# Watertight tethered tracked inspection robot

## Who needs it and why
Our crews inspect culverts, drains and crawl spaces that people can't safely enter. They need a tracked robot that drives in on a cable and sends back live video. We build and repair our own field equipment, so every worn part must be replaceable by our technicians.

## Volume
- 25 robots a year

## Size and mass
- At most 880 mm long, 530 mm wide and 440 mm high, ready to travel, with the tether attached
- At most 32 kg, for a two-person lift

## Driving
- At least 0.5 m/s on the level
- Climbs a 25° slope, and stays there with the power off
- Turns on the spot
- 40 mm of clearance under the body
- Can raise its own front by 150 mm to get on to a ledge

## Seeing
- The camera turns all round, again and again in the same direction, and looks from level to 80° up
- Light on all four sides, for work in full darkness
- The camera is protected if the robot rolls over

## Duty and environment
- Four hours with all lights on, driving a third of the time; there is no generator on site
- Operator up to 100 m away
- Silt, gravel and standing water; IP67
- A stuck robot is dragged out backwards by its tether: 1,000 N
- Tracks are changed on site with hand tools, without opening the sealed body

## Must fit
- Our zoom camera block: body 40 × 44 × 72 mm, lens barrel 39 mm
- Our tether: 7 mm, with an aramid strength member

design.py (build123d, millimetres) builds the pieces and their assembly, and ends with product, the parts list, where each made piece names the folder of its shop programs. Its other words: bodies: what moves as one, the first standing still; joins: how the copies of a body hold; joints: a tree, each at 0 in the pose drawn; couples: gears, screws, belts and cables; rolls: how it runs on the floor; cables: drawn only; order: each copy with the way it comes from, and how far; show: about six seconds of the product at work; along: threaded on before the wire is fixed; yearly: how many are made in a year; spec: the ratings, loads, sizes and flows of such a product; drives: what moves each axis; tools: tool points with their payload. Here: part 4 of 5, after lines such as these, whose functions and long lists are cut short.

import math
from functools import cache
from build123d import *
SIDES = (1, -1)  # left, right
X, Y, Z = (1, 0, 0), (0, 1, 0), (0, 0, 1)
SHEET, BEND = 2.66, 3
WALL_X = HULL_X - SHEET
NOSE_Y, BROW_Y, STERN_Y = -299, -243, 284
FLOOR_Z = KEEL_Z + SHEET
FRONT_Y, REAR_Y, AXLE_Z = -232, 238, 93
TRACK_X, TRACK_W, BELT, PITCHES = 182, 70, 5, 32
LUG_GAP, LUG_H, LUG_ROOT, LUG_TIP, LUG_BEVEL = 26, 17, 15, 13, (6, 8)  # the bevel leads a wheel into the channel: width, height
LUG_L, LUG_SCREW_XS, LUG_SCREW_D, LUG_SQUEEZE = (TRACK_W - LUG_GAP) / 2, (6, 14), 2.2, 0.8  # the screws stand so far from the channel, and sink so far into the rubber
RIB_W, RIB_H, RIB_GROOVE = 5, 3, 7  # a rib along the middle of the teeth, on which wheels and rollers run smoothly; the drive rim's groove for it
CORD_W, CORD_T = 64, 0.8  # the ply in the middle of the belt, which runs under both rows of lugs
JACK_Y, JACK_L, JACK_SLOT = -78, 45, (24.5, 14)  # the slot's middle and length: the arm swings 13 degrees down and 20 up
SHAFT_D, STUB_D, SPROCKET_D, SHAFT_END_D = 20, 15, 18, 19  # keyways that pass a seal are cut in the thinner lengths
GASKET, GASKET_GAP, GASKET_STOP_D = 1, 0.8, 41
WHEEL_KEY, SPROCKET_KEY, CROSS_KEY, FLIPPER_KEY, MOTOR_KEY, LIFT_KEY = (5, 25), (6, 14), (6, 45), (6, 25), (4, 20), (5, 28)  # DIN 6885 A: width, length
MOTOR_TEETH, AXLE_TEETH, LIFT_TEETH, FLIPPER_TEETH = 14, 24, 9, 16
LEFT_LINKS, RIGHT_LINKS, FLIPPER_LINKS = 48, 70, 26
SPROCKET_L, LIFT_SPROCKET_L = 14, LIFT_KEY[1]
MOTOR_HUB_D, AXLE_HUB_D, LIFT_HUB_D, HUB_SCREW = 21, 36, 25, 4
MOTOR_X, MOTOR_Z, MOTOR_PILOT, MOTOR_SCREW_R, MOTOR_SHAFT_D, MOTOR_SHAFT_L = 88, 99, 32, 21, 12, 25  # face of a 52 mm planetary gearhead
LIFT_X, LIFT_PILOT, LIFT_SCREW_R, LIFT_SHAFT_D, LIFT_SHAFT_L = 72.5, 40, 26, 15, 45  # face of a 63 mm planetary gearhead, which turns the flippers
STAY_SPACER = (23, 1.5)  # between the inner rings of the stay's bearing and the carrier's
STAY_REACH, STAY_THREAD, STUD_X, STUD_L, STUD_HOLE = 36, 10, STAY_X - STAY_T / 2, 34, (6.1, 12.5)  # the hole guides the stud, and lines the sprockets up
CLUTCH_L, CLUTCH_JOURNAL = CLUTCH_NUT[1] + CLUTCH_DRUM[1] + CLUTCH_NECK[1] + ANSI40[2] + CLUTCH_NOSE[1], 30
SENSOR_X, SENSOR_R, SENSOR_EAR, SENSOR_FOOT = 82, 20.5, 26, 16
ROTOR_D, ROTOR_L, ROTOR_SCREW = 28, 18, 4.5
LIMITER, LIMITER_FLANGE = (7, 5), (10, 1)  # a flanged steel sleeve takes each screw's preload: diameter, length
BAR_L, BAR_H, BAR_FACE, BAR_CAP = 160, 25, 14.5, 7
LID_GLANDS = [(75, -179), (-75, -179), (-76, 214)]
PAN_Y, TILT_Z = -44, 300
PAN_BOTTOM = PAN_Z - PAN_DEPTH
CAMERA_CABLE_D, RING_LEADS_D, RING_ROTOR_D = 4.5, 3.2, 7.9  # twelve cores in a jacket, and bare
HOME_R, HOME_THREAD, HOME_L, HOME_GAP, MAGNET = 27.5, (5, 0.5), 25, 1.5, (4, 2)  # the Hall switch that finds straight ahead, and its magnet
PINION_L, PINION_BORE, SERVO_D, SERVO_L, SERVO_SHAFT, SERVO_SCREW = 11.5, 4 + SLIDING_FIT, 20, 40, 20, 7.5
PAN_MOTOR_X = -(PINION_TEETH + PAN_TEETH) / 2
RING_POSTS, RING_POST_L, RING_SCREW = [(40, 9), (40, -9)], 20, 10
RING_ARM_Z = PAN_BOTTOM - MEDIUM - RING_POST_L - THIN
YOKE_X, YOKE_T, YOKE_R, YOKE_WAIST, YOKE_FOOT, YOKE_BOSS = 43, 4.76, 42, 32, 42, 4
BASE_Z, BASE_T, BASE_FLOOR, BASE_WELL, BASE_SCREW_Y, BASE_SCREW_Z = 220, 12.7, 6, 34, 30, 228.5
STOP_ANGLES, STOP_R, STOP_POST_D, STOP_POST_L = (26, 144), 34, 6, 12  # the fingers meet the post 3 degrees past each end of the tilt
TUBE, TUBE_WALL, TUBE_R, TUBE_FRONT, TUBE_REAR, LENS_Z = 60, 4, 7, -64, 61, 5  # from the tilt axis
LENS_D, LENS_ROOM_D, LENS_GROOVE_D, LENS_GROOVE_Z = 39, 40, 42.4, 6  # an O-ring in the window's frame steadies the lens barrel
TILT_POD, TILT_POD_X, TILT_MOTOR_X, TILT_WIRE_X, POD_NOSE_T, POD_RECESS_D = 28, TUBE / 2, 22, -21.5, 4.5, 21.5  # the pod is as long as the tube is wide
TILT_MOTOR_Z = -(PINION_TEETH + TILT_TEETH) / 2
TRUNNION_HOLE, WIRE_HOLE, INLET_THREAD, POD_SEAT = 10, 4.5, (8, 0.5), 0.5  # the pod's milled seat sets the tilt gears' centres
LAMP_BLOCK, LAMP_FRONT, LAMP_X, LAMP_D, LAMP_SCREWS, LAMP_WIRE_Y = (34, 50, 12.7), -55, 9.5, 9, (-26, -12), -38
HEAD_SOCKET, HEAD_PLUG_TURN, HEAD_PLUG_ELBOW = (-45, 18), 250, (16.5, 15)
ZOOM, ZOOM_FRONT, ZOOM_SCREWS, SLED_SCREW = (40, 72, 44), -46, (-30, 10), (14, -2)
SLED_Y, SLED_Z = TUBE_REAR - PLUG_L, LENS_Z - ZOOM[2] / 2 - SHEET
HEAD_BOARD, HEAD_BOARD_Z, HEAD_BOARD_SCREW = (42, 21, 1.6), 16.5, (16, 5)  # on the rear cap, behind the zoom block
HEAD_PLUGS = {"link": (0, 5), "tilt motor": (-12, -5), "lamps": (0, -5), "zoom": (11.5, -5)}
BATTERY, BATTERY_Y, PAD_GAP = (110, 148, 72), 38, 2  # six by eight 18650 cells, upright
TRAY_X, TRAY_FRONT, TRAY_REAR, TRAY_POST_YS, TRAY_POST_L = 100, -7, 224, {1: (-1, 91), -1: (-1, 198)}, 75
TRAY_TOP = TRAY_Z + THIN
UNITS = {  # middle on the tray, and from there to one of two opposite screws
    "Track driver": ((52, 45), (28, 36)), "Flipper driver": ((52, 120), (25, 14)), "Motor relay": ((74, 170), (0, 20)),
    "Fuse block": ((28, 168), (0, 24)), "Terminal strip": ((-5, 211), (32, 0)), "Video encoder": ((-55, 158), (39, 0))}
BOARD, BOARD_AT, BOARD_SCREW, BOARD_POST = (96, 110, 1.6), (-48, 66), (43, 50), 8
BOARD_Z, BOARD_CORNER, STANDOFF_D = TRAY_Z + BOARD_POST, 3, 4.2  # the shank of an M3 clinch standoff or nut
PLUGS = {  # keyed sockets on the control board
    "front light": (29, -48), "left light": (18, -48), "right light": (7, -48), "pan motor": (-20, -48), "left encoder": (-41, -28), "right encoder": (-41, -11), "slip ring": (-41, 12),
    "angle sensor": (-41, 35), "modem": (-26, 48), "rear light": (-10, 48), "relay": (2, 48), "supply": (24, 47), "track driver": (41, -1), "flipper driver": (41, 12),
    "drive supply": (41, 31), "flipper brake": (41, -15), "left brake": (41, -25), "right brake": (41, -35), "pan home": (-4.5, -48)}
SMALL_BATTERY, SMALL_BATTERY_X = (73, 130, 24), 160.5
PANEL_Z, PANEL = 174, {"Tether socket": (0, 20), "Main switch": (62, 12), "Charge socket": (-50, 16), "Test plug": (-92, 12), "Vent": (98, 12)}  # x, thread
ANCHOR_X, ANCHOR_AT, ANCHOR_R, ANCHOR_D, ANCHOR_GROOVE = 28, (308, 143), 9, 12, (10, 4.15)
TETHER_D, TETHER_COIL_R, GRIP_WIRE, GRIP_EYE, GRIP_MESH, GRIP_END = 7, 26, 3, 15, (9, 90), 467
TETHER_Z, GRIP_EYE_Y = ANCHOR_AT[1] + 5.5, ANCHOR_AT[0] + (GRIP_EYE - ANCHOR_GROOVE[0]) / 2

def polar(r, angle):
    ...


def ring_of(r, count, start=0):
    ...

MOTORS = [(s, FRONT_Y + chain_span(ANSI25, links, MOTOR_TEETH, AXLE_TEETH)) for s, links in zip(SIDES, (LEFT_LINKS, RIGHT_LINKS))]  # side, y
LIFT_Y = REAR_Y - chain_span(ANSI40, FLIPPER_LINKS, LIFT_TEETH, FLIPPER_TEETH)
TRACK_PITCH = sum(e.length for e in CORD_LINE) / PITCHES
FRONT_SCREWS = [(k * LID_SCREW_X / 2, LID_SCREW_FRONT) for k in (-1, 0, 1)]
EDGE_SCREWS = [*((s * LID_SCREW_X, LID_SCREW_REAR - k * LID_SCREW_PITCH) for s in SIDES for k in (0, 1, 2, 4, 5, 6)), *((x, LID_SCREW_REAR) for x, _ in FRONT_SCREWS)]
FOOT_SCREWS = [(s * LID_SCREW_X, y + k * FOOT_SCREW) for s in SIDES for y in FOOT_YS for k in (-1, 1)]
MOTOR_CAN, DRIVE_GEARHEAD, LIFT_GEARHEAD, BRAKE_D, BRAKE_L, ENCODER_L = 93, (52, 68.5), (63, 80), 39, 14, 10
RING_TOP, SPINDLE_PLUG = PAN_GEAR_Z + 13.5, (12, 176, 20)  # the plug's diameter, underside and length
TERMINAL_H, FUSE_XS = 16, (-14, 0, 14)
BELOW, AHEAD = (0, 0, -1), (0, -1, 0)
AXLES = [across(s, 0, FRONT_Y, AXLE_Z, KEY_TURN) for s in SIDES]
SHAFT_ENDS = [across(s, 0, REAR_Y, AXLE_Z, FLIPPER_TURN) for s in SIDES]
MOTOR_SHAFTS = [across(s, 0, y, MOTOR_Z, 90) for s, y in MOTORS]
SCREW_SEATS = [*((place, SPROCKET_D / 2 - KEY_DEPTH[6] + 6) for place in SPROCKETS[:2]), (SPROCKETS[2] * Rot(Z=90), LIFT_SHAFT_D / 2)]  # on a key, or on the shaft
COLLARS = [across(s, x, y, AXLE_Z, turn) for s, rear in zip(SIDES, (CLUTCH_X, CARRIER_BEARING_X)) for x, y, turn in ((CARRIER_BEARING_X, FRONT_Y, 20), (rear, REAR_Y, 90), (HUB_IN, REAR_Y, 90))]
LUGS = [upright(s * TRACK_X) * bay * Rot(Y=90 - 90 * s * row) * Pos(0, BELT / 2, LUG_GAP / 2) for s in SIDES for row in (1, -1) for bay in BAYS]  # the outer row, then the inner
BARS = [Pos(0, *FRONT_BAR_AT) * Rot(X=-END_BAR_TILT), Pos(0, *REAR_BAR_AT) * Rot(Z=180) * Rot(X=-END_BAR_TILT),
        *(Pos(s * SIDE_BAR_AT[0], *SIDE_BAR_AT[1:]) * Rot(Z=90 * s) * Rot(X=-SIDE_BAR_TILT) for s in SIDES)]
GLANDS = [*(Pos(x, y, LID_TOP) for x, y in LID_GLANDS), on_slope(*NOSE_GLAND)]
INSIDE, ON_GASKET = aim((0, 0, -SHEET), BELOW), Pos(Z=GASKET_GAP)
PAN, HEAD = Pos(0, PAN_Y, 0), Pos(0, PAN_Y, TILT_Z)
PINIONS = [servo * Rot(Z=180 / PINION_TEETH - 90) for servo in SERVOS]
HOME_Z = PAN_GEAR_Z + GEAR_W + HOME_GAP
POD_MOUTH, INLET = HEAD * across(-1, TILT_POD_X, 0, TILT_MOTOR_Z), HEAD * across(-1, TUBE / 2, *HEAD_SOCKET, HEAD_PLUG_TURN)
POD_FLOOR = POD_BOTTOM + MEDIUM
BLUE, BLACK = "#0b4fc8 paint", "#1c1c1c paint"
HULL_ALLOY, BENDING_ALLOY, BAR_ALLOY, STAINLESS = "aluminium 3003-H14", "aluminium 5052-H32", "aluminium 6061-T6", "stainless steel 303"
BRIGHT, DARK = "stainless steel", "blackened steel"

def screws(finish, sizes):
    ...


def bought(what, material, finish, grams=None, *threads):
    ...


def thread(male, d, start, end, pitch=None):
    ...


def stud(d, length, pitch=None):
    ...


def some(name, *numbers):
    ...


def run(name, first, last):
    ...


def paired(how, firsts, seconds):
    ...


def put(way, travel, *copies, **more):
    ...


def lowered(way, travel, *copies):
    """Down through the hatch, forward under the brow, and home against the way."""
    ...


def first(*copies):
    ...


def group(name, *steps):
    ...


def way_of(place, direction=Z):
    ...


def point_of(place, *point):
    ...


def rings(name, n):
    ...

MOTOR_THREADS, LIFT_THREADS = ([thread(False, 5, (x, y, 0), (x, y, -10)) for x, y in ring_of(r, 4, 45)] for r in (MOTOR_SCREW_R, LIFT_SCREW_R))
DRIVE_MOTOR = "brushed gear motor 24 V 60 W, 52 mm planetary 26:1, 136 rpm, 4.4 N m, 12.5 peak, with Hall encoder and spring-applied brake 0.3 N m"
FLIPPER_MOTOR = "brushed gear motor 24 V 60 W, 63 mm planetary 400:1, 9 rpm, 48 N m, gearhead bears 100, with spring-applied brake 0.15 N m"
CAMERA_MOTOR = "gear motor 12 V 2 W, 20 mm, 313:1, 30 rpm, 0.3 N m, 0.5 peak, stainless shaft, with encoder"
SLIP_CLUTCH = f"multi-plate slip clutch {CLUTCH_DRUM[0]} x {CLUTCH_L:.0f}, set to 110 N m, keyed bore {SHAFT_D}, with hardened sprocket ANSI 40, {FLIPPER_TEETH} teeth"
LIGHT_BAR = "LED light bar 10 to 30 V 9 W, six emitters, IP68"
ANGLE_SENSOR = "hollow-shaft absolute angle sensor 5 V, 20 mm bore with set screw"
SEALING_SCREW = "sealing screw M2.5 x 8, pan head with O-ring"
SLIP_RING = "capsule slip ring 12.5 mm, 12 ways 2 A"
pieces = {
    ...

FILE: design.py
    **screws(BRIGHT, {"Cage nut": "ISO7040 M6", "Light pivot bolt": "ISO4017 M6x14", "Light pivot nut": "ISO7040 M6", "Light washer": "ISO7089 M6", "Light screw": "ISO4762 M6x12",
                      "Carrier screw": "ISO4762 M5x12", "Check plug": "ISO7380 M6x6", "Collar screw": "ISO4026 M5x6", "Block screw": "ISO4762 M6x18", "Bracket washer": "ISO7089 M6", "Bracket screw": "ISO4762 M6x14",
                      "Cheek screw": "ISO4762 M5x16", "Block washer": "ISO7089 M6", "Flipper motor screw": "ISO7380 M5x14", "Stay stud": f"ROD M6x{STUD_L}", "Stay nut": "ISO4032 M6",
                      "Home switch nut": "ISO4035 M5x0.5", "Head board screw": "ISO7380 M3x8", "Sensor nut": "ISO4032 M3", "Post nut": "ISO4032 M3", "Stop screw": "ISO7380 M3x12", "Unit nut": "CLINCH M3",
                      "Motor screw": "ISO4762 M5x12", "Motor sprocket screw": "ISO4026 M4x4", "Sprocket screw": "ISO4026 M5x5", "Sensor bracket screw": "ISO7380 M5x10", "Sensor screw": "ISO4762 M3x10", "Rotor screw": "ISO4026 M4x4",
                      "Roller bolt": "ISO4017 M6x35", "Roller nut": "ISO7040 M6", "Pivot bolt": "ISO4017 M6x40", "Pivot nut": "ISO7040 M6", "Jack bolt": f"ISO4017 M6x{JACK_L}", "Jack nut": "ISO4032 M6",
                      "Pan housing screw": "ISO7380 M5x12", "Pan plate screw": "ISO4762 M3x8", "Pan gear screw": "ISO4026 M4x6", "Pan motor screw": "ISO4762 M2.5x6", "Jack lock nut": "ISO7040 M6", "Guard screw": "ISO7380 M3x6",
                      "Pinion screw": "ISO4026 M3x4", "Slip ring arm screw": "ISO7380 M3x6", "Slip ring screw": "ISO7380 M3x8", "Slip ring nut": "ISO4032 M3", "Yoke base screw": "ISO10642 M3x10", "Yoke screw": "ISO7380 M4x12",
                      "Tilt gear screw": "ISO7380 M3x10", "Cap screw": "ISO7380 M3x8", "Sled screw": "ISO7380 M3x10", "Zoom screw": "ISO10642 M3x6", "Strap screw": "ISO7380 M5x10", "Tray screw": "ISO7380 M5x10",
                      "Unit screw": "ISO7380 M3x6", "Board standoff": "STANDOFF M3x8", "Board screw": "ISO7380 M3x6", "Tether pin bolt": "ISO4017 M6x16", "Switch nut": "ISO4035 M12x1.5"}),
    **{f"{name} nut": bought(f"polyamide gland lock nut M{d} x 1.5", "PA6", "black plastic", None, thread(False, d, (0, 0, 0), (0, 0, d / 2), 1.5)) for name, d in (("Gland", 12), ("Charge socket", 16), ("Tether socket", 20))},
    **{f"{name} {ring} ring": bought(f"BEARING {size}", "stainless steel 420", BRIGHT) for name, size in (("Bearing", 6804), ("Block bearing", 6002), ("Stay bearing", 6004), ("Tilt bearing", 6800)) for ring in ("outer", "inner")},
    "Blind nut": bought("self-clinching blind nut M5", "stainless steel 304", BRIGHT, 3, thread(False, 5, (0, 0, -2), (0, 0, 7.5))),
    "Lid spacer": bought("spacer 5.3 x 8 x 1.6", "stainless steel 304", BRIGHT),
    "Stay spacer": bought("spacer ring {} x {} x {}".format(SHAFT_D, *STAY_SPACER), "stainless steel 304", BRIGHT),
    "Flipper screw sleeve": bought("flanged compression limiter for M5, {} x {}".format(*LIMITER), "stainless steel 304", DARK),
    "Tilt motor screw": bought(SEALING_SCREW, "stainless steel 304", BRIGHT, None, stud(2.5, 8)),
    "Tilt screw O-ring": bought(SEALING_SCREW, "rubber NBR", "black rubber"),
    "Stop post": bought("round spacer M3 x 12, tapped through", "stainless steel 304", BRIGHT, None, thread(False, 3, (0, 0, 0), (0, 0, STOP_POST_L))),
    "Track cord": bought(f"endless woven polyester belt {CORD_W} x {CORD_T} x {PITCHES * TRACK_PITCH:.0f}", "fabric", "white plastic", 65),
    "Gland": bought("GLAND M12", "PA6", "black plastic"),
    "Camera socket": bought("sealed panel socket M8, 12 ways 1.5 A, IP68", "brass C360", "chrome", 5, stud(INLET_THREAD[0], GASKET_GAP + TUBE_WALL, INLET_THREAD[1]), thread(True, 8, (0, 0, 10), (0, 0, 3), 1)),
    "Camera plug": bought("moulded elbow plug M8, 12 ways 1.5 A, IP68", "PA6", "black plastic", 6, thread(False, 8, (0, 0, 3), (0, 0, 10), 1)),
    "Spindle plug": bought("miniature in-line plug and socket, 12 ways 2 A, keyed", "PA6", "black plastic", 3),
    "Rotor coupling": bought("rubber bush 8 x 13 x 6", "rubber NBR", "black rubber"),
    "Home magnet": bought("MAGNET {}x{}".format(*MAGNET), "steel C45", "chrome"),
    "Home switch": bought("Hall switch M5 x 0.5, 5 V", "stainless steel 304", BRIGHT, 4, thread(True, HOME_THREAD[0], (0, 0, HOME_L), (0, 0, 0), HOME_THREAD[1])),
    "Vent": bought("membrane vent M12 x 1.5, IP68, with burst relief at 20 kPa", "PA6", "black plastic", 4, stud(12, 10, 1.5)),
    "Shaft O-ring": bought("ORING 20x2", "rubber NBR", "black rubber"),
    "Tilt shaft O-ring": bought("ORING 4x1.5", "rubber NBR", "black rubber"),
    "Lens O-ring": bought(f"ORING {LENS_D}x2", "rubber NBR", "black rubber"),
    "Cap O-ring": bought("O-ring 62 x 2 NBR", "rubber NBR", "black rubber"),
    "Lip seal": bought("shaft lip seal 20 x 30 x 5 NBR", "rubber NBR", "black rubber", 3),
    **{name: bought("shaft lip seal 24 x 32 x 5 NBR", "rubber NBR", "black rubber", 3) for name in ("Pan seal", "Idler seal")},
    "Spindle grommet": bought("split cable seal for a 13 bore and a 4.5 cable, 10 long", "rubber NBR", "black rubber"),
    "Wire grommet": bought("cable seal 4.5 x 2.6 x 4", "rubber NBR", "black rubber"),
    **{f"{name} washer": bought(f"sealing washer M{d} x 1 thick", "rubber NBR", "black rubber") for name, d in (("Camera socket", 8), ("Gland", 12), ("Charge socket", 16), ("Tether socket", 20), ("Pod plug", 22))},
    "Grease nipple": bought("grease nipple DIN 71412 M6", "stainless steel 304", BRIGHT, 3, stud(6, 5)),
    "Pod plug": bought("blanking plug M22 x 1.5", "PA6", "black plastic", 4, stud(22, 6, 1.5)),
    "Test plug": bought("bulkhead test valve M12 x 1.5 with sealing cap", "stainless steel 304", BRIGHT, 20, stud(12, 10, 1.5)),
    "Axle washer": bought("large washer ISO 7093 M6", "stainless steel 304", DARK),
    "Shaft washer": bought("large washer ISO 7093 M8", "stainless steel 304", DARK),
    **{name: bought(f"parallel key DIN 6885 A {w} x {w} x {length}", "steel C45", "steel") for name, (w, length) in (("Motor key", MOTOR_KEY), ("Flipper motor key", LIFT_KEY), ("Sprocket key", SPROCKET_KEY), ("Cross shaft key", CROSS_KEY))},
    **{name: bought(f"parallel key DIN 6885 A {w} x {w} x {length}", "stainless steel 316", BRIGHT) for name, (w, length) in (("Wheel key", WHEEL_KEY), ("Flipper key", FLIPPER_KEY))},
    "Tray post": bought("hexagon spacer M5 x 75, male and female", BAR_ALLOY, "aluminium", None, stud(5, 7), thread(False, 5, (0, 0, TRAY_POST_L), (0, 0, TRAY_POST_L - 12.5))),
    "Slip ring post": bought("hexagon spacer M3 x 20, male and female", BAR_ALLOY, "aluminium", None, stud(3, 5), thread(False, 3, (0, 0, RING_POST_L), (0, 0, RING_POST_L - 7.5))),
    "Drive motor": bought(DRIVE_MOTOR, "steel C45", "zinc steel", 1460, *MOTOR_THREADS),
    "Drive motor shaft": bought(DRIVE_MOTOR, "steel C45", "steel", 35),
    "Flipper motor": bought(FLIPPER_MOTOR, "steel C45", "zinc steel", 2150, *LIFT_THREADS),
    "Flipper motor shaft": bought(FLIPPER_MOTOR, "steel C45", "steel", 70),
    "Camera motor": bought(CAMERA_MOTOR, "steel C45", "zinc steel", 44, *(thread(False, 2.5, (k * SERVO_SCREW, 0, 0), (k * SERVO_SCREW, 0, -5)) for k in (-1, 1))),
    "Camera motor shaft": bought(CAMERA_MOTOR, "stainless steel 420", BRIGHT, 3),
    **{name: bought(f"sprocket ANSI {size}, {teeth} teeth, hardened, finished bore {bore}", "steel C45", DARK, None, thread(False, screw, (*polar(hub / 2, turn), HUB_SCREW), (*polar(seat, turn), HUB_SCREW)))
       for name, size, teeth, bore, hub, screw, turn, seat in (
           ("Motor sprocket", 25, MOTOR_TEETH, MOTOR_SHAFT_D, MOTOR_HUB_D, 4, 90, MOTOR_SHAFT_D / 2), ("Axle sprocket", 25, AXLE_TEETH, SPROCKET_D, AXLE_HUB_D, 5, 0, SCREW_SEATS[0][1]),
           ("Flipper motor sprocket", 40, LIFT_TEETH, LIFT_SHAFT_D, LIFT_HUB_D, 5, 90, SCREW_SEATS[2][1]))},
    "Slip clutch": bought(SLIP_CLUTCH, "steel C45", DARK, 190),
    "Flipper sprocket": bought(SLIP_CLUTCH, "steel C45", DARK, 450),
    **{f"{name} chain": bought(f"roller chain ANSI {size}, {links} links with connecting link", "steel C45", "steel")
       for name, size, links in (("Left", "25H", LEFT_LINKS), ("Right", "25H", RIGHT_LINKS), ("Flipper", 40, FLIPPER_LINKS))},
    "Angle sensor": bought(ANGLE_SENSOR, "PA6-GF30", "black plastic", 20),
    "Angle sensor rotor": bought(ANGLE_SENSOR, "stainless steel 304", BRIGHT, 40, thread(False, 4, (0, ROTOR_D / 2, ROTOR_SCREW), (0, SHAFT_D / 2, ROTOR_SCREW))),
    "Slip ring": bought(SLIP_RING, "ABS", "black plastic", 8),
    "Slip ring rotor": bought(SLIP_RING, "ABS", "black plastic", 2),
    "Light bar": bought(LIGHT_BAR, "aluminium 6063-T6", BLACK, 220, *(thread(False, 6, (s * BAR_L / 2, 0, 0), (s * (BAR_L / 2 - 11), 0, 0)) for s in SIDES)),
    "Light reflector": bought(LIGHT_BAR, "PC", "chrome", 20),
    "Light lens": bought(LIGHT_BAR, "PC", "clear", 5),
    "Spotlight": bought("potted LED spotlight 9 mm, 12 V 0.5 W", "PC", "#f4eea0 plastic", 2),
    "Zoom block": bought("camera block, 30x optical zoom, 6 to 13 V 3 W", "PC", "#151515 plastic", 190, *(thread(False, 3, (0, y, SLED_Z + SHEET), (0, y, SLED_Z + SHEET + 5)) for y in ZOOM_SCREWS)),
    "Drive battery": bought("LiFePO4 battery 25.6 V 9.6 Ah, 8S6P 18650, with protection board, thermistor and fused charge lead", "PVC", "#2a7a3a plastic", 2150),
    "Control battery": bought("Li-ion battery 11.1 V 10 Ah with protection board, thermistor and fused charge lead", "PVC", "#2a7a3a plastic", 440),
    "Battery pad": bought("self-adhesive foam pad 90 x 38 x 3", "foam", "black rubber"),
    "Desiccant": bought("silica gel pack 30 g, self-adhesive", "fabric", "white plastic", 32),
    "Track driver": bought("dual motor driver 24 V, 2 x 25 A, current limit, serial input", BAR_ALLOY, "#c8401e paint", 90),
    "Flipper driver": bought("motor driver 24 V, 10 A, current limit, serial input", BAR_ALLOY, "#c8401e paint", 35),
    "Motor relay": bought("relay 40 A, coil 12 V 1.6 W, flange mount", "PBT-GF30", "black plastic", 35),
    "Fuse block": bought("blade fuse block, three ways, 30 A, 5 A and 5 A", "PBT-GF30", "black plastic", 45),
    "Terminal strip": bought("terminal strip, two bridged rows, 40 A", "PA6", "#1f8a78 plastic", 35),
    "Video encoder": bought("video encoder and tether modem 9 to 36 V 3 W", BAR_ALLOY, "dark grey paint", 80),
    "Tether socket": bought("sealed panel socket M20, 8 ways, IP68", "PA6", "black plastic", 20, stud(20, 15, 1.5), thread(True, 20, (0, 0, 12), (0, 0, 3), 1.5)),
    "Tether plug": bought("sealed cable plug, 8 ways, IP68", "PA6", "black plastic", 25, thread(False, 20, (0, 0, 3), (0, 0, 12), 1.5)),
    "Charge socket": bought("sealed charge socket M16 with cap, 4 ways 5 A, IP68", "PA6", "black plastic", 15, stud(16, 13, 1.5)),
    "Main switch": bought("sealed toggle switch, two poles, 30 A, IP68", "bakelite", "black plastic", 35, thread(True, 12, (0, 0, 8.5), (0, 0, -SHEET), 1.5)),
    "Tether grip": bought("woven cable grip with offset eye, for 6 to 9 mm, breaks at 3 kN", "stainless steel 316", BRIGHT, 20),
}


def wheel_screws(side, rear, outer):
    start = 40 * (side < 0) + 20 * rear + 10 * outer
    return run("Wheel screw", start + 1, start + 10)


def drive_wheel(n):
    return [*(f"{name}-{n}" for name in ("Stub axle", "Axle sprocket", "Sprocket key", "Sprocket screw", "Block bearing inner ring", "Drive hub", "Drive rim", "Inner disc", "Outer disc", "Wheel key", "Axle washer", "Axle screw")),
            f"Bearing inner ring-{2 * n - 1}", f"Collar-{3 * n - 2}", f"Collar screw-{3 * n - 2}", *run("Wheel screw", 40 * n - 39, 40 * n - 20)]


def idler_wheel(n):
    return [f"Idler hub-{n}", f"Idler rim-{n}", *some("Idler disc", 2 * n - 1, 2 * n), *some("Idler seal", 2 * n - 1, 2 * n), *some("Bearing outer ring", 2 * n + 3, 2 * n + 4), *run("Wheel screw", 40 * n - 19, 40 * n)]


def motor_output(n):
    return [f"{name}-{n}" for name in ("Drive motor shaft", "Motor key", "Motor sprocket", "Motor sprocket screw")]


MOTOR_COPIES = [("Drive motor-1", "Drive motor shaft-1"), ("Drive motor-2", "Drive motor shaft-2"), ("Flipper motor-1", "Flipper motor shaft-1")]

bodies = {
    "hull": ["Belly-1"],
    "left track": drive_wheel(1), "right track": drive_wheel(2), "left idler": idler_wheel(1), "right idler": idler_wheel(2),
    "left motor": motor_output(1), "right motor": motor_output(2),
    "flipper motor": ["Flipper motor shaft-1", "Flipper motor key-1", "Flipper motor sprocket-1", "Sprocket screw-3", "Block bearing inner ring-3"],
    **{f"roller {n}": [f"Roller-{n}"] for n in range(1, 9)},
    "clutch": ["Flipper sprocket-1"],
    "flippers": ["Flipper shaft-1", "Slip clutch-1", "Cross shaft key-1", "Angle sensor rotor-1", "Rotor screw-1", *some("Bearing inner ring", 2, 4, 5, 6, 7, 8), *run("Flipper screw", 1, 8),
                 "Stay bearing inner ring-1", "Stay spacer-1", *run("Bearing sleeve", 1, 4), *run("Flipper key", 1, 4), *run("Flipper screw sleeve", 1, 8),
                 *some("Collar", 2, 3, 5, 6), *some("Collar screw", 2, 3, 5, 6), *(c for name in ("Flipper hub", "Shaft washer", "Shaft screw", "Flipper") for c in some(name, 1, 2))],
    "pan": ["Pan spindle-1", "Spindle grommet-1", "Spindle plug-1", "Rotor coupling-1", "Slip ring rotor-1", "Pan gear-1", "Pan gear screw-1", "Home magnet-1",
            "Yoke base-1", "Tilt gear-1", *some("Bearing inner ring", 9, 10), *run("Yoke base screw", 1, 4),
            *some("Yoke plate", 1, 2), *run("Yoke screw", 1, 4), *run("Tilt gear screw", 1, 4), *some("Tilt bearing outer ring", 1, 2), "Stop post-1", "Stop screw-1"],
    "pan motor": ["Camera motor shaft-1", "Pinion-1", "Pinion screw-1"],
    "tilt": ["Camera tube-1", "Tilt pod-1", "Tilt cheek-1", "Pinion guard-1", "Guard screw-1", "Tilt stop-1", "Tilt shaft O-ring-1", "Pod plug-1", "Window-1", "Window frame-1", "Lens O-ring-1", "Rear cap-1", "Camera sled-1", "Zoom block-1", "Lamp block-1", "Camera motor-2", *run("Cap screw", 1, 8), "Pod plug washer-1",
             "Camera socket-1", "Camera socket washer-1", "Camera plug-1", "Head board-1", *some("Head board screw", 1, 2),
             *(c for name in ("Trunnion", "Tilt bearing inner ring", "Tilt motor screw", "Tilt screw O-ring", "Cap O-ring", "Sled screw", "Zoom screw", "Lamp block screw", "Spotlight", "Wire grommet") for c in some(name, 1, 2))],
    "tilt motor": ["Camera motor shaft-2", "Pinion-2", "Pinion screw-2"],
}

joins = [
    # TIG seams; those of the hull, the pods and the camera are continuous, the rails are stitched between their holes
    *paired("weld", ["Side plate-1", "Side plate-2", "Left rail-1", "Right rail-1", "Hull flange-1", "Nose tab-1", "Nose tab-2", "Tether lug-1", "Tether lug-2"], "Belly-1"),
    *paired("weld", [*some("Side plate", 1, 2), *some("Tether lug", 1, 2)], "Hull flange-1"),
    *paired("weld", some("Pod shell", 1, 2), some("Side plate", 1, 2)),
    *paired("weld", some("Pod floor", 1, 2), some("Pod shell", 1, 2)),
    *paired("weld", some("Pod floor", 1, 2), some("Side plate", 1, 2)),
    *paired("weld", some("Bogie", 1, 2), some("Pod floor", 1, 2)),
    *paired("weld", some("Pivot lug", 1, 2), some("Bogie", 1, 2)),
    *paired("weld", some("Pivot lug", 1, 2), some("Pod floor", 1, 2)),
    *paired("weld", [*run("Light lug", 1, 4), *some("Stern tab", 1, 2)], "Lid-1"),
    *paired("weld", ["Trunnion-1", "Trunnion-2", "Tilt pod-1", "Tilt cheek-1", "Tilt stop-1"], "Camera tube-1"), ["Tilt cheek-1", "Tilt pod-1", "weld"],
    *paired("overmould", some("Track", 1, 2), some("Track cord", 1, 2)),
    *paired("press", run("Blind nut", 1, 3), "Hull flange-1"),  # clinched, and sealed from below
    *paired("press", [*run("Board standoff", 1, 4), *run("Unit nut", 1, 12)], "Tray-1"),
    *paired("press", [*run("Lip seal", 1, 4), *run("Idler seal", 1, 4), "Pan seal-1"], [*run("Seal carrier", 1, 4), *some("Idler hub", 1, 1, 2, 2), "Pan housing-1"]),
    *paired("press", run("Bearing outer ring", 1, 10), [*run("Seal carrier", 1, 4), *some("Idler hub", 1, 1, 2, 2), *some("Pan housing", 1, 1)]),
    *paired("press", [*run("Block bearing outer ring", 1, 3), "Stay bearing outer ring-1"], ["Left bearing block-1", "Right bearing block-1", "Flipper bracket-1", "Chain stay-1"]),
    *paired("glue", run("Bearing sleeve", 1, 4), "Flipper shaft-1"),  # low-strength retaining compound, which also seals them to the shaft
    *paired("press", some("Bearing inner ring", 9, 10), "Pan spindle-1"),  # a light push fit, drawn at its nominal size
    *paired("press", some("Tilt bearing outer ring", 1, 2), some("Yoke plate", 1, 2)),
    ["Rotor coupling-1", "Slip ring rotor-1", "press"], ["Home magnet-1", "Pan gear-1", "glue"],
    *paired("press", ["Spindle grommet-1", "Rotor coupling-1"], "Pan spindle-1"), *paired("press", some("Wire grommet", 1, 2), "Camera tube-1"),
    ["Lamp block-1", "Camera tube-1", "glue"],  # bedded in sealant, and so are its two screws
    ["Window-1", "Window frame-1", "glue"],  # clear UV-curing cement, all round
    ["Tether grip-1", "Tether pin-1", "linked"],
    *paired("glue", some("Spotlight", 1, 2), "Lamp block-1"),
    *paired("glue", ["Control battery-1", "Desiccant-1", "Battery pad-1"], ["Pod floor-2", "Pod floor-1", "Battery strap-1"]),  # the battery's tape is hook and loop
    # Screws and plain nuts in metal threads have medium thread lock, but for the jack and stay nuts; it is not listed
]

LEFT, RIGHT, AFT = X, (-1, 0, 0), Y
OUT = {1: LEFT, 2: RIGHT}
IN = {1: RIGHT, 2: LEFT}


def hull_side(n):
    return [put(OUT[n], 30, f"Side plate-{n}"),
            group(f"pod {n}", first(f"Pod shell-{n}"), put(BELOW, 70, f"Pod floor-{n}"), put(BELOW, 30, f"Bogie-{n}"), put(Z, 80, f"Pivot lug-{n}"))]


def carrier_steps(k, travel=40):
    n = (k + 1) // 2
    return [group(f"carrier {k}", first(f"Seal carrier-{k}"), put(IN[n], 20, f"Shaft O-ring-{2 * k - 1}"), put(OUT[n], 20, f"Shaft O-ring-{2 * k}"), put(OUT[n], 15, f"Lip seal-{k}"),
                  put(IN[n], 15, rings("Bearing", k)), put(Z, 15, f"Grease nipple-{k}"), put(BELOW, 15, f"Check plug-{k}"), put(IN[n], 15, f"Carrier gasket-{k}")),
            put(OUT[n], travel, f"@carrier {k}")]


def aside(way, travel, *copies):
    return {copy: [travel * v for v in way] for copy in copies}


def axle_steps(n):
    key, block = way_of(AXLES[n - 1], X), ("Left", "Right")[n - 1] + " bearing block-1"
    return [*carrier_steps(2 * n - 1), group(f"block {n}", first(block), put(OUT[n], 15, rings("Block bearing", n))), lowered(IN[n], 8, f"@block {n}"),
            lowered(IN[n], 20, run("Cheek screw", 4 * n - 3, 4 * n)), lowered(IN[n], 25, f"Block shim-{n}"), put(Z, 15, f"Block washer-{n}"), put(Z, 25, f"Block screw-{n}"),
            lowered(IN[n], 8, f"Collar-{3 * n - 2}"), lowered(IN[n], 2, f"Axle sprocket-{n}"), put(OUT[n], 110, f"Stub axle-{n}"), put(way_of(COLLARS[3 * n - 3], X), 12, f"Collar screw-{3 * n - 2}"),
            put(key, 12, f"Sprocket key-{n}", aside=aside(IN[n], SPROCKET_L + 1, f"Axle sprocket-{n}")), put(key, 12, f"Sprocket screw-{n}")]


def motor_steps(n):
    return [group(f"motor {n}", first(*MOTOR_COPIES[n - 1]), put(Z, 10, f"Motor key-{n}"), put(OUT[n], 70, f"Motor bracket-{n}"), put(OUT[n], 20, run("Motor screw", 4 * n - 3, 4 * n)),
                  put(OUT[n], 25, f"Motor sprocket-{n}"), put(way_of(MOTOR_SHAFTS[n - 1], Y), 10, f"Motor sprocket screw-{n}")),
            put(Z, 160, f"@motor {n}"), put(Z, 15, some("Bracket washer", 2 * n - 1, 2 * n)), put(Z, 20, some("Bracket screw", 2 * n - 1, 2 * n))]


def flipper_drive():
    clutch = ["Slip clutch-1", "Flipper sprocket-1"]
    return [
        *carrier_steps(2), put(RIGHT, 20, run("Carrier screw", 1, 4)),
        put(Z, 150, "Sensor bracket-1"), put(Z, 20, some("Sensor bracket screw", 1, 2)),
        put(Z, 130, "Angle sensor-1", "Angle sensor rotor-1"), put(LEFT, 15, some("Sensor screw", 1, 2)), put(RIGHT, 10, some("Sensor nut", 1, 2)),
        group("stay", first("Chain stay-1"), put(LEFT, 15, rings("Stay bearing", 1))),
        {"put": ["Stay spacer-1"], "path": [[-2, 0, 0], [0, 0, 150]]}, put(Z, 150, "@stay"), {"put": clutch, "path": [[-3, 0, 0], [0, 0, 150]]}, put(RIGHT, 15, "Collar-2"), put(Z, 150, "Collar-5"),
        put(RIGHT, 480, "Flipper shaft-1"), put(KEY_WAY, 15, "Cross shaft key-1", aside=aside(RIGHT, CLUTCH_L + 1, *clutch, "Collar-2")),
        *carrier_steps(4, 130), *({"put": [f"Carrier screw-{n}"], "path": [[18, 0, 0], [0, dy, 0], [0, 0, 150]]} for n, dy in ((5, 8), (6, -8))), put(LEFT, 20, some("Carrier screw", 7, 8)),
        put(Z, 12, some("Collar screw", 2, 5), "Rotor screw-1"),
        put(AHEAD, 15, "Stay stud-1"), put(AHEAD, 25, "Stay nut-2"), put(AHEAD, 20, "Stay nut-1"),
        group("flipper motor", first(*MOTOR_COPIES[2]), put(AFT, 10, "Flipper motor key-1")),
        group("flipper drive", first("Flipper bracket-1"), put(RIGHT, 45, rings("Block bearing", 3)), put(Z, 60, "Flipper motor sprocket-1"),
              put(RIGHT, 45, "@flipper motor"), put(LEFT, 20, run("Flipper motor screw", 1, 4)), put(Z, 30, "Sprocket screw-3")),
        {"put": ["@flipper drive"], "path": [[0, -30, 0], [-2, 0, 0], [0, 0, 160]]}, put(Z, 15, some("Bracket washer", 5, 6)), put(Z, 20, some("Bracket screw", 5, 6))]


def lug_steps(row, way):
    """A row of lugs comes from the side, and each lug's screws from the belt's outer face."""
    facing = {}
    for k in range(row * PITCHES + 1, (row + 1) * PITCHES + 1):
        facing.setdefault(tuple(way_of(LUGS[k - 1], AHEAD)), []).append(k)
    return [step for out, numbers in facing.items() for step in (put(way, LUG_L + 1, some("Track lug", *numbers)), put(out, 15, *(some("Lug screw", 2 * k - 1, 2 * k) for k in numbers)))]


WIDEST, ROLLER_LIFT = (-95, 104.5), LUG_H - RIB_H + 0.5  # where a track is widest between its lugs; what takes a roller over them


def between_hull_and_track(side, *copies):
    """Nuts come up through the gap beside the hull."""
    return {"put": list(copies), "path": [[-side * 30, 0, 0], [0, 0, -200]]}


def running_gear(n):
    side, out, inward = SIDES[n - 1], OUT[n], IN[n]
    lower, sleeves = range(4 * n - 3, 4 * n), range(5 * n - 4, 5 * n)
    return [
        put(BELOW, 60, f"Jack bolt-{n}"), put(Z, 45, f"Jack nut-{n}"), put(Z, 25, f"Jack lock nut-{n}"), put(Z, 25, f"Tension arm-{n}"),
        put(Z, 25, f"Roller sleeve-{5 * n}"), put(out, 55, f"Pivot bolt-{n}"), put(inward, 15, f"Pivot nut-{n}"),
        *(group(f"roller set {r}", first(f"Roller-{r}"), put(out, 30, f"Roller sleeve-{s}")) for r, s in zip(range(4 * n - 3, 4 * n + 1), sleeves)),
        *(put(BELOW, 50, f"@roller set {r}") for r in lower),
        group(f"drive wheel {n}", first(f"Inner disc-{n}"), put(out, 20, f"Drive hub-{n}"), put(out, 50, f"Drive rim-{n}"), put(inward, 20, wheel_screws(side, 0, 0))),
        group(f"idler wheel {n}", first(f"Idler hub-{n}"), put(inward, 20, rings("Bearing", 2 * n + 3)), put(out, 20, rings("Bearing", 2 * n + 4)),
              put(inward, 10, f"Idler seal-{2 * n - 1}"), put(out, 10, f"Idler seal-{2 * n}"), put(inward, 10, f"Bearing sleeve-{2 * n - 1}"), put(out, 10, f"Bearing sleeve-{2 * n}"),
              put(inward, 15, f"Idler disc-{2 * n - 1}"), put(out, 50, f"Idler rim-{n}"), put(inward, 20, wheel_screws(side, 1, 0)), put(out, 15, f"Idler disc-{2 * n}"), put(out, 20, wheel_screws(side, 1, 1))),
        put(way_of(AXLES[n - 1], X), 12, f"Wheel key-{n}"), put(out, 90, f"Collar-{3 * n}"), put(Z, 12, f"Collar screw-{3 * n}"),
        # A track is finished on the bench, with all its lugs. Both wheels are laid into it where it is widest, and it slides on with them while the loose rollers are pushed up into the bogie
        group(f"track {n}", first(f"Track cord-{n}"), {"put": [f"Track-{n}"], "in_place": "poured"}, *lug_steps(2 * n - 2, out), *lug_steps(2 * n - 1, inward),
              *({"put": [f"@{name} wheel {n}"], "path": [[0, WIDEST[0] - y, WIDEST[1] - AXLE_Z], [80 * v for v in out]]} for name, y in (("idler", REAR_Y), ("drive", FRONT_Y)))),
        put(out, 100, f"@track {n}", aside=aside(Z, ROLLER_LIFT, *some("Roller", *lower), *some("Roller sleeve", *sleeves[:3]))),
        put(out, 50, some("Roller bolt", *lower)), between_hull_and_track(side, *some("Roller nut", *lower)),
        {"put": [f"@roller set {4 * n}"], "path": [[0, -35, -26], [60 * v for v in out]]}, put(out, 50, f"Roller bolt-{4 * n}"), between_hull_and_track(side, f"Roller nut-{4 * n}"),
        put(out, 15, f"Axle washer-{n}"), put(out, 25, f"Axle screw-{n}"), put(out, 15, f"Outer disc-{n}"), put(out, 20, wheel_screws(side, 0, 1)),
        *({"put": [f"Flipper key-{2 * n - 1 + k}"], "path": [[lift * v for v in KEY_WAY], [35 * v for v in out]]} for k, lift in enumerate((3.8, -3.8))),
        put(out, 35, f"Flipper hub-{n}"), put(out, 10, f"Shaft washer-{n}"), put(out, 25, f"Shaft screw-{n}"),
        put(out, 25, f"Flipper-{n}"), put(out, 15, run("Flipper screw sleeve", 4 * n - 3, 4 * n)), put(out, 30, run("Flipper screw", 4 * n - 3, 4 * n))]


def light_steps(n):
    way = way_of(BARS[n - 1], X)
    back = [-v for v in way]
    return [put(way_of(BARS[n - 1], AHEAD), 50, f"Light bar-{n}", f"Light reflector-{n}", f"Light lens-{n}"),
            put(way, 10, f"Light washer-{2 * n - 1}"), put(way, 15, f"Light screw-{2 * n - 1}"), put(back, 10, f"Light washer-{2 * n}"), put(back, 15, f"Light screw-{2 * n}")]


KEY_WAY = way_of(SHAFT_ENDS[0], X)
order = [
    first("Belly-1"), put(LEFT, 70, "Left rail-1"), put(RIGHT, 70, "Right rail-1"), *hull_side(1), *hull_side(2), put(LEFT, 40, "@pod 1"), put(RIGHT, 40, "@pod 2"),
    group("flange", first("Hull flange-1"), put(BELOW, 15, run("Blind nut", 1, 3))), put(Z, 30, "@flange"),
    put(way_of(GLANDS[3]), 30, some("Nose tab", 1, 2)), put(AFT, 30, some("Tether lug", 1, 2)),
    *axle_steps(1), *axle_steps(2), *flipper_drive(), *motor_steps(1), *motor_steps(2), {"put": ["Left chain-1", "Right chain-1", "Flipper chain-1"], "in_place": "wound"},
    put(way_of(GLANDS[3]), 10, "Gland washer-4"), put(way_of(GLANDS[3]), 15, "Gland-4"), {"put": ["Gland nut-4"], "path": [[15 * v for v in way_of(GLANDS[3], BELOW)], [0, 70, 0], [0, 0, 60]]},
    put(AFT, 10, "Tether socket washer-1", "Charge socket washer-1", some("Gland washer", 5, 7)), put(AHEAD, 10, "Gland washer-6"),
    put(AFT, 25, "Tether socket-1", "Charge socket-1", "Test plug-1", "Vent-1"), put(AHEAD, 20, "Tether socket nut-1", "Charge socket nut-1", some("Gland nut", 5, 6)), put(AHEAD, 40, "Main switch-1"), put(AFT, 35, "Switch nut-1"),
    {"put": ["Control battery-1"], "path": [[0, -12, 12], [130, 0, 0], [0, 0, 130]]}, {"put": ["Desiccant-1"], "path": [[0, 0, 12], [-130, 0, 0], [0, 0, 130]]},
    put(Z, 160, "Drive battery-1"), group("strap", first("Battery strap-1"), put(BELOW, 80, "Battery pad-1")), put(Z, 150, "@strap"), put(Z, 20, some("Strap screw", 1, 2)), put(Z, 20, run("Tray post", 1, 4)),
    group("tray", first("Tray-1"), put(BELOW, 15, run("Board standoff", 1, 4), run("Unit nut", 1, 12)), put(Z, 20, [f"{name}-1" for name in UNITS]), put(Z, 15, run("Unit screw", 1, 12)),
          put(Z, 20, "Control board-1"), put(Z, 15, run("Board screw", 1, 4))),
    put(Z, 80, "@tray"), put(Z, 20, run("Tray screw", 1, 4)),
    *running_gear(1), *running_gear(2), *light_steps(1),
    group("head", first("Camera tube-1"), put(LEFT, 15, "Trunnion-1"), put(RIGHT, 15, "Trunnion-2"), put(BELOW, 15, "Tilt pod-1"), put(LEFT, 25, "Tilt cheek-1"), put(RIGHT, 25, "Tilt stop-1"),
          put(RIGHT, 65, "Tilt shaft O-ring-1"), put(RIGHT, 85, "Camera motor-2", "Camera motor shaft-2"), put(LEFT, 12, some("Tilt motor screw", 1, 2), some("Tilt screw O-ring", 1, 2)),
          put(RIGHT, 10, "Pod plug washer-1"), put(RIGHT, 12, "Pod plug-1"),
          put(LEFT, 20, "Pinion-2"), put(way_of(PINIONS[1], X), 10, "Pinion screw-2"), put(LEFT, 25, "Pinion guard-1"), put(LEFT, 20, "Guard screw-1"),
          put(RIGHT, 10, "Camera socket washer-1"), put(RIGHT, 12, "Camera socket-1"),
          {"put": ["Wire grommet-1"], "path": [[0, 0, 10], [0, -75, 0]]}, put(Z, 10, "Wire grommet-2"),
          group("lamps", first("Lamp block-1"), put(AHEAD, 20, some("Spotlight", 1, 2))), put(Z, 15, "@lamps"), put(Z, 20, some("Lamp block screw", 1, 2)),
          group("camera", first("Rear cap-1"), put(AHEAD, 10, "Cap O-ring-2"), put(AHEAD, 15, "Camera sled-1"), put(AHEAD, 12, some("Sled screw", 1, 2)),
                put(AHEAD, 15, "Head board-1"), put(AHEAD, 12, some("Head board screw", 1, 2)), put(Z, 50, "Zoom block-1"), put(BELOW, 10, some("Zoom screw", 1, 2))),
          group("window", first("Window frame-1"), put(AHEAD, 10, "Window-1"), put(AFT, 10, "Cap O-ring-1", "Lens O-ring-1")), put(AFT, 130, "@camera"), put(AHEAD, 20, "@window"),
          put(LEFT, 12, run("Cap screw", 1, 4)), put(RIGHT, 12, run("Cap screw", 5, 8))),
    group("left yoke", first("Yoke plate-1"), put(RIGHT, 12, rings("Tilt bearing", 1)), put(RIGHT, 12, "Tilt gear-1"), put(LEFT, 15, run("Tilt gear screw", 1, 4))),
    group("right yoke", first("Yoke plate-2"), put(LEFT, 12, rings("Tilt bearing", 2)), put(LEFT, 10, "Stop post-1"), put(RIGHT, 15, "Stop screw-1")),
    group("pan drive", first("Pan housing-1"), put(Z, 20, rings("Bearing", 9)), put(BELOW, 15, rings("Bearing", 10)), put(Z, 12, "Pan seal-1"), put(Z, 15, "Carrier gasket-5"),
          put(BELOW, 12, "Pan plate-1"), put(BELOW, 15, run("Pan plate screw", 1, 4)), put(Z, 65, "Camera motor-1", "Camera motor shaft-1"), put(BELOW, 12, some("Pan motor screw", 1, 2)),
          put(BELOW, 12, some("Slip ring post", 1, 2)), put(Z, 10, some("Post nut", 1, 2)), put(BELOW, 30, "Home switch-1"), put(BELOW, 15, "Home switch nut-1")),
    group("lid", first("Lid-1"), put(Z, 20, run("Light lug", 1, 4), some("Stern tab", 1, 2)), put(Z, 10, run("Gland washer", 1, 3)), put(Z, 15, run("Gland", 1, 3)), put(BELOW, 12, run("Gland nut", 1, 3)),
          put(BELOW, 25, "@pan drive"), put(Z, 20, run("Pan housing screw", 1, 4)), put(Z, 85, "Pan spindle-1"), put(Z, 50, "Spindle plug-1"), put(Z, 25, "Spindle grommet-1"),
          group("pan gear", first("Pan gear-1"), put(Z, 10, "Home magnet-1")), put(BELOW, 25, "@pan gear"), put(AFT, 12, "Pan gear screw-1"), put(BELOW, 20, "Pinion-1"), put(way_of(PINIONS[0], X), 10, "Pinion screw-1"),
          group("slip ring", first("Slip ring arm-1"), put(BELOW, 35, "Slip ring-1", "Slip ring rotor-1"), put(Z, 12, some("Slip ring screw", 1, 2)), put(BELOW, 10, some("Slip ring nut", 1, 2)), put(Z, 10, "Rotor coupling-1")),
          put(BELOW, 35, "@slip ring"), put(BELOW, 12, some("Slip ring arm screw", 1, 2)),
          put(Z, 15, "Yoke base-1"), put(Z, 15, run("Yoke base screw", 1, 4)), put(LEFT, 15, "@left yoke"), put(LEFT, 15, some("Yoke screw", 1, 2)),
          put(RIGHT, 40, "@head"), put(RIGHT, 15, "@right yoke"), put(RIGHT, 15, some("Yoke screw", 3, 4)), put(RIGHT, 15, "Camera plug-1"),
          put(Z, 30, run("Light arm", 1, 4)), put(AHEAD, 20, some("Light pivot bolt", 1, 3)), put(AFT, 20, some("Light pivot bolt", 2, 4)),
          put(AFT, 15, some("Light pivot nut", 1, 3)), put(AHEAD, 15, some("Light pivot nut", 2, 4)), *light_steps(2), *light_steps(3), *light_steps(4)),
    put(Z, 15, "Lid gasket-1"), put(Z, 10, run("Lid spacer", 1, len(EDGE_SCREWS + FRONT_SCREWS + FOOT_SCREWS))), put(Z, 90, "@lid"), put(Z, 15, run("Cage foot", 1, 4)),
    put(Z, 20, run("Lid screw", 1, len(EDGE_SCREWS)), run("Brow screw", 1, 3), run("Foot screw", 1, 8)), put(BELOW, 10, run("Lid nut", 1, len(EDGE_SCREWS + FOOT_SCREWS))),
    group("cage", first("Crossbar-1"), put(LEFT, 15, "Cage hoop-1"), put(LEFT, 20, "Crossbar screw-1"), put(RIGHT, 15, "Cage hoop-2"), put(RIGHT, 20, "Crossbar screw-2")),
    put(Z, 150, "@cage"), put(LEFT, 20, some("Cage bolt", 1, 2)), put(RIGHT, 20, some("Cage bolt", 3, 4)), put(RIGHT, 15, some("Cage nut", 1, 2)), put(LEFT, 15, some("Cage nut", 3, 4)),
    group("anchor", first("Tether pin-1"), {"put": ["Tether grip-1"], "path": [[0, ANCHOR_AT[0] - GRIP_EYE_Y, 0], [35, 0, 0]]}),
    put(AFT, 30, "@anchor"), put(LEFT, 20, "Tether pin bolt-1"), put(RIGHT, 20, "Tether pin bolt-2"), put(AFT, 15, "Tether plug-1"),
]

# Rails
#   25.6 V, 30 A: drive battery > 30 A fuse > main switch > motor relay > terminal strip > track and flipper drivers, in 4 mm2 thin-wall wire.
#   25.6 V, 5 A: terminal strip > 5 A fuse > control board, "drive supply" > three brakes, side and rear light bars. The board reads both batteries' volts.
#   11.1 V, 5 A: control battery > 5 A fuse > main switch > control board > front light bar, camera, spotlights, pan and tilt, modem, relay coil.
#   5 V, 0.12 A: the board's regulator > controller, RS-485, encoders, angle sensor, home switch.
#   Each light bar, the modem, the brakes and both supplies of the slip ring have a self-resetting fuse of their own on the board, so no snagged lead stops the robot.
#   Run time with all lights on: control battery, 111 Wh for 20 W, 5.5 h; drive battery, 246 Wh for 27 W of light and 30 W of driving (a third of the time, on the level), 4.3 h.
# Drives and sensors
#   Drive motors (3 A, limited to 8.5 A): track driver; their encoders: board, "left encoder" and "right encoder"; their brakes (0.25 A): "left brake" and "right brake".
#   Flipper motor (3 A, limited to 3.7 A): flipper driver; its brake: "flipper brake"; angle sensor: board, "angle sensor".
#   Pan motor and its encoder: the board's first bridge, "pan motor"; home switch: "pan home". Tilt motor: its second bridge, through slip ring and head board. Each is limited to 0.35 A.
#   Light bars (9 W each), spotlights and brakes: a MOSFET each, but one for both track brakes. A brake is lifted only while its motor runs.
#   The lid's leads let it be lifted by 80, to unplug them. The camera cable has a plug at each end; the head's leads let the rear cap out by 30, to unplug them.
#   Plugs: the two supplies, the brakes, the relay and the light bars each have a housing of their own kind, so that no lead fits a voltage that it can't bear.
#   Stop: the main switch cuts both batteries; the board drops the relay when the tether falls silent. Either way the brakes lose their supply, and their springs hold the robot.
RED, BLACK_LEAD, GREY, JACKET = "#c0281e plastic", "black plastic", "grey plastic", "black rubber"


def cable(d, finish, *corners, on="hull"):
    """Laid through its corners, with bends of three and a half diameters."""
    points = [Vector(p) for p in corners]
    ways = [(b - a).normalized() for a, b in zip(points, points[1:])]
    stops = [(points[0], ways[0])]
    for corner, before, after in zip(points[1:], ways, ways[1:]):
        lead = 3.5 * d * math.tan(math.radians(before.get_angle(after)) / 2)
        stops += [(corner - before * lead, before), (corner + after * lead, after)]
    stops.append((points[-1], ways[-1]))
    through = [[on, [round(v, 2) for v in p], [round(v, 3) for v in way]] for p, way in stops]
    return {"d": d, "finish": finish, "through": through}


def terminal(name, dx, dy, height=TERMINAL_H):
    x, y = UNITS[name][0]
    return x + dx, y + dy, TRAY_TOP + height


def socket(name):
    return BOARD_AT[0] + PLUGS[name][0], BOARD_AT[1] + PLUGS[name][1], BOARD_Z + BOARD[2] + PLUG_H


def rise(point, z):
    return point, (*point[:2], z)


def drop(z, point):
    return (*point[:2], z), point


def switch_pole(dx, dz):
    x, z = PANEL["Main switch"][0] + dx, PANEL_Z + dz
    return (x, STERN_Y - SHEET - 46, z), (x, STERN_Y - SHEET - 24, z)


def motor_lead(n, dy):
    side, y = MOTORS[n - 1]
    return side * (DRIVE_TAIL + 6), y + dy, MOTOR_Z + 26.5


def brake_lead(n):
    side, y = MOTORS[n - 1]
    return side * (DRIVE_TAIL - BRAKE_L / 2), y, MOTOR_Z + BRAKE_D / 2


def encoder_lead(n):
    side, y = MOTORS[n - 1]
    return side * (DRIVE_TAIL - BRAKE_L - ENCODER_L / 2), y, MOTOR_Z + 15


def head_lead(d, finish, plug, *corners, shift=0):
    """A flat lead in the head, to its plug on the head board."""
    x, z = HEAD_PLUGS[plug][0] + shift, HEAD_BOARD_Z + HEAD_PLUGS[plug][1]
    ends = [(x, HEAD_ROOM_Y, z), (x, SLED_Y - HEAD_BOARD[2] - PLUG_H, z)]
    return cable(d, finish, *(point_of(HEAD, *p) for p in [*corners, *ends]), on="tilt")


def side_light(n, side, plug, *via):
    x, y = LID_GLANDS[n - 1]
    return cable(3.5, JACKET, point_of(BARS[n + 1], -side * 76, 22, 0), (x, y, 247), (x, y, 182), *via, *drop(182, socket(plug)))


PLUG_H, RELAY_H = 5, 26
GAP_X = (TRAY_X + WALL_X) / 2  # between the tray and the side plate
BATTERY_SIDE, BATTERY_LEAD_Z = BATTERY[0] / 2, 110
SMALL_TOP, SMALL_LEAD_X = POD_FLOOR + SMALL_BATTERY[2], -SMALL_BATTERY_X + 18
DRIVE_TAIL, FLIPPER_TAIL, CHARGE_X = MOTOR_X - DRIVE_GEARHEAD[1] - MOTOR_CAN, LIFT_X - LIFT_GEARHEAD[1] - MOTOR_CAN, PANEL["Charge socket"][0]
SLOT_Z = BASE_Z + BASE_FLOOR + 0.5
BESIDE_ZOOM, OVER_ZOOM, HEAD_ROOM_Y = -(ZOOM[0] + TUBE) / 4 + TUBE_WALL / 2, LENS_Z + ZOOM[2] / 2 + 1, ZOOM_FRONT + ZOOM[1] + 6
LAMP_AXIS_Z = LENS_Z + TUBE / 2 + 6
CONTROL_FUSE, BOARD_FUSE, DRIVE_FUSE = FUSE_XS

camera_cable = cable(CAMERA_CABLE_D, JACKET, (0, PAN_Y, sum(SPINDLE_PLUG[1:])), (0, PAN_Y, SLOT_Z), (0, PAN_Y - YOKE_FOOT - 1, SLOT_Z), on="pan")
# The loop has the length to reach round the yoke when the head looks straight up
camera_cable["through"] += [["pan", [12, PAN_Y - 74, 226], list(AHEAD)], ["pan", [-11, PAN_Y - 96, 226], list(RIGHT)], ["pan", [-48, PAN_Y - 54, 246], [-0.2, 0.5, 0.85]],
                            ["tilt", list(point_of(INLET * ON_GASKET, HEAD_PLUG_ELBOW[1], 0, HEAD_PLUG_ELBOW[0])), way_of(INLET, RIGHT)]]
# The tether has an aramid strength member under its jacket. The grip takes all its pull, and a slack turn leads on to the plug
COIL_Y, COIL_DROP = STERN_Y + 54, 3.75
tether = {"d": TETHER_D, "finish": JACKET, "through": [
    ["hull", [0, STERN_Y + 46.8, PANEL_Z], list(AFT)],
    *(["hull", [round(x - TETHER_COIL_R, 2), round(COIL_Y + y, 2), PANEL_Z - k * COIL_DROP], [round(-y / TETHER_COIL_R, 3), round(x / TETHER_COIL_R, 3), -0.09 * (k > 0)]]
      for k, (x, y) in enumerate(2 * ring_of(TETHER_COIL_R, 4)) if k < 5),
    *(["hull", [0, y, TETHER_Z], list(AFT)] for y in (GRIP_END - GRIP_MESH[1], GRIP_END))]}
cables = [
    cable(3.5, RED, (BATTERY_SIDE, 80, BATTERY_LEAD_Z), (GAP_X, 80, BATTERY_LEAD_Z), (GAP_X, 80, 184), *drop(184, terminal("Fuse block", DRIVE_FUSE, -15))),
    cable(3.5, RED, *rise(terminal("Fuse block", DRIVE_FUSE, 15), PANEL_Z + 5), *switch_pole(8, 5)),
    cable(3.5, RED, *rise(terminal("Motor relay", 7, 8, RELAY_H), 186), (81, 212, 186), *switch_pole(8, -5)),
    cable(3.5, RED, *rise(terminal("Motor relay", -7, 8, RELAY_H), 190), *drop(190, terminal("Terminal strip", 20, -5))),
    cable(3.5, BLACK_LEAD, (BATTERY_SIDE, 72, BATTERY_LEAD_Z), (GAP_X, 72, BATTERY_LEAD_Z), (GAP_X, 72, 196), *drop(196, terminal("Terminal strip", 20, 5))),
    cable(3.5, RED, *rise(terminal("Terminal strip", 4, -5), 178), (-1, 50, 178), *drop(178, terminal("Track driver", -4, -32))),
    cable(3.5, BLACK_LEAD, *rise(terminal("Terminal strip", -4, 5), 184), (-5, 62, 184), *drop(184, terminal("Track driver", 4, -32))),
    cable(3.5, RED, *rise(terminal("Terminal strip", 12, -5), 172), (7, 138, 172), *drop(172, terminal("Flipper driver", -15, 12))),
    cable(3.5, BLACK_LEAD, *rise(terminal("Terminal strip", -12, 5), 190), (-10, 146, 190), *drop(190, terminal("Flipper driver", -7, 12))),
    *(cable(2.5, finish, *rise(motor_lead(1, dy), z), (62 + dy, -110 - dy, z), (62 + dy, -12 + dy, z), *drop(z, terminal("Track driver", dx, -32))) for finish, dy, dx, z in ((RED, -3, -20, 170), (BLACK_LEAD, 3, -12, 174))),
    *(cable(2.5, finish, *rise(motor_lead(2, dy), z), *drop(z, terminal("Track driver", dx, -32))) for finish, dy, dx, z in ((RED, -3, 12, 180), (BLACK_LEAD, 3, 20, 168))),
    *(cable(2.5, finish, (FLIPPER_TAIL, LIFT_Y + dy, MOTOR_Z + 23), (-115, LIFT_Y + dy, MOTOR_Z + 23), (-112, LIFT_Y + dy, z), (10, 122 + dy, z), *drop(z, terminal("Flipper driver", dx, 12)))
      for finish, dy, dx, z in ((RED, 3, 1, 195), (BLACK_LEAD, -3, 9, 198))),
    cable(2, RED, *rise(terminal("Terminal strip", -4, -5), 167), *drop(167, terminal("Fuse block", BOARD_FUSE, 15))),
    cable(2, RED, *rise(terminal("Fuse block", BOARD_FUSE, -15), 175), *drop(175, socket("drive supply"))),
    cable(2, BLACK_LEAD, *rise(terminal("Terminal strip", -20, 5), 193), *drop(193, point_of(Pos(socket("drive supply")), 0, 2, 0))),
    cable(2, GREY, *rise(brake_lead(1), 172), (-64, -70, 172), (-64, -4, 172), *drop(172, socket("left brake"))),
    cable(2, GREY, *rise(brake_lead(2), 163), (50, -4, 163), *drop(163, socket("right brake"))),
    cable(2, GREY, *rise((FLIPPER_TAIL - BRAKE_L / 2, LIFT_Y, MOTOR_Z + BRAKE_D / 2), 186), *drop(186, socket("flipper brake"))),

    cable(2, RED, *rise((SMALL_LEAD_X, 108, SMALL_TOP), 122), (-GAP_X, 108, 122), (-GAP_X, 130, 168), *drop(168, terminal("Fuse block", CONTROL_FUSE, -15))),
    cable(2, RED, *rise(terminal("Fuse block", CONTROL_FUSE, 15), 174), (34, 214, 174), *switch_pole(-8, 5)),
    cable(2, RED, *rise(socket("supply"), 165), (-24, 226, 165), (30, 230, 167), *switch_pole(-8, -5)),
    cable(2, BLACK_LEAD, *rise((SMALL_LEAD_X, 102, SMALL_TOP), 122), (-GAP_X, 102, 122), (-GAP_X, 122, 172), *drop(172, point_of(Pos(socket("supply")), -4, 0, 0))),
    cable(3.5, GREY, (CHARGE_X - 3, STERN_Y - 12.2, PANEL_Z), (CHARGE_X - 3, 240, PANEL_Z), (-20, 236, 131), (-20, 145, 131), (-20, BATTERY_Y + BATTERY[1] / 2 - 4, FLOOR_Z + BATTERY[2])),
    cable(3.5, GREY, (CHARGE_X + 3, STERN_Y - 12.2, PANEL_Z), (CHARGE_X + 3, 248, PANEL_Z + 8), (-GAP_X, 226, 182), (-GAP_X, 192, 182), (-GAP_X + 2, 120, 125), *drop(125, (SMALL_LEAD_X, 120, SMALL_TOP))),

    cable(2.5, GREY, *rise(socket("relay"), 181), (-44, 140, 181), (20, 142, 181), *drop(181, terminal("Motor relay", 0, -9, RELAY_H))),
    cable(2.5, GREY, *rise(socket("track driver"), 168), *drop(168, terminal("Track driver", -6, 33))),
    cable(2.5, GREY, *rise(socket("flipper driver"), 168), *drop(168, terminal("Flipper driver", -23, 1))),
    cable(3, GREY, *rise(socket("modem"), 177), *drop(177, terminal("Video encoder", -19, -18))),
    cable(4, JACKET, (0, STERN_Y - 14.2, PANEL_Z), (0, 242, PANEL_Z), (-50, 216, PANEL_Z), *drop(PANEL_Z, terminal("Video encoder", 5, 18))),
    tether,

    cable(2.5, GREY, *rise(encoder_lead(1), 166), *drop(166, socket("left encoder"))),
    cable(2.5, GREY, *rise(encoder_lead(2), 188), (82, -4, 188), (-60, 48, 188), *drop(188, socket("right encoder"))),
    cable(2.5, GREY, *rise((5 - SENSOR_X, REAR_Y, AXLE_Z + SENSOR_R), 164), (-96, 196, 164), *drop(164, socket("angle sensor"))),
    cable(2.5, GREY, (PAN_MOTOR_X, PAN_Y + SERVO_D / 2, PAN_BOTTOM + 32), (PAN_MOTOR_X, 66, PAN_BOTTOM + 32), (-68, 66, 176), *drop(176, socket("pan motor"))),
    cable(2, GREY, *rise((0, PAN_Y - HOME_R, HOME_Z + HOME_L), 185), (34, PAN_Y - HOME_R, 185), (34, -10, 185), *drop(185, socket("pan home"))),
    cable(RING_LEADS_D, GREY, *rise((0, PAN_Y - 3, RING_ARM_Z - 2.5), 122), (-76, PAN_Y - 3, 122), (-76, PAN_Y - 3, 171), (-76, 50, 171), *drop(171, socket("slip ring"))),
    cable(RING_LEADS_D, GREY, (0, PAN_Y, RING_TOP + 8), (0, PAN_Y, SPINDLE_PLUG[1]), on="pan"),
    camera_cable,
    head_lead(1, GREY, "link", (TUBE_WALL - TUBE / 2 - 1, *HEAD_SOCKET), (BESIDE_ZOOM, *HEAD_SOCKET), (BESIDE_ZOOM, -10, HEAD_SOCKET[1]), (BESIDE_ZOOM, -10, 2), (BESIDE_ZOOM, 6, 2), (BESIDE_ZOOM, 6, 22), (BESIDE_ZOOM, HEAD_ROOM_Y, 22)),
    *(head_lead(1, finish, "tilt motor", (TILT_MOTOR_X - SERVO_L, k, TILT_MOTOR_Z), (TILT_WIRE_X, k, TILT_MOTOR_Z), (TILT_WIRE_X, k, -2 - k), (BESIDE_ZOOM + k, 10, -2),
                (BESIDE_ZOOM + k, 10, -16), (BESIDE_ZOOM + k, 22, -16), (BESIDE_ZOOM + k, 22, 11 + k), (BESIDE_ZOOM + k, HEAD_ROOM_Y, 11 + k), shift=3 * k)
      for finish, k in ((RED, -0.6), (GREY, 0.6))),  # the motor's pair, and its encoder's four cores
    head_lead(1, GREY, "zoom", (HEAD_PLUGS["zoom"][0], ZOOM_FRONT + ZOOM[1], -8), (HEAD_PLUGS["zoom"][0], HEAD_ROOM_Y, -8)),

    *(head_lead(0.9, finish, "lamps", (s * x, LAMP_FRONT + 12, LAMP_AXIS_Z), (s * x, y, LAMP_AXIS_Z), (s * 0.5, y, LAMP_AXIS_Z), (s * 0.5, y, OVER_ZOOM), (s * 0.5, -26, OVER_ZOOM),
                (s * (x + 8), -10, OVER_ZOOM), (s * (x + 8), 12, OVER_ZOOM), (s * (x - 5), HEAD_ROOM_Y - 3, OVER_ZOOM), (s * (x - 5), HEAD_ROOM_Y - 3, 18), shift=s * 0.5)
      for s in SIDES for finish, x, y in ((RED, LAMP_X - 1.5, LAMP_WIRE_Y - 0.5), (BLACK_LEAD, LAMP_X + 1.5, LAMP_WIRE_Y + 0.5))),

    cable(3.5, JACKET, point_of(BARS[0], 46, 22, 2.7), (66, -268, 200), point_of(GLANDS[3], 0, 0, 44), point_of(GLANDS[3], 0, 0, -24), (96, -150, 178), (70, -2, 193), *drop(193, socket("front light"))),
    cable(3.5, JACKET, point_of(BARS[1], 76, 22, 0), (*LID_GLANDS[2], 245), (*LID_GLANDS[2], 183), (-24, 186, 183), *drop(183, socket("rear light"))),
    side_light(1, 1, "left light", (-60, -90, 182), (-62, -20, 182)), side_light(2, -1, "right light", (-70, -10, 182)),
]

product = {
    "name": "Watertight tethered tracked inspection robot",
    "yearly": 25,
    "pieces": pieces,
    "bodies": bodies,
    "joins": joins,
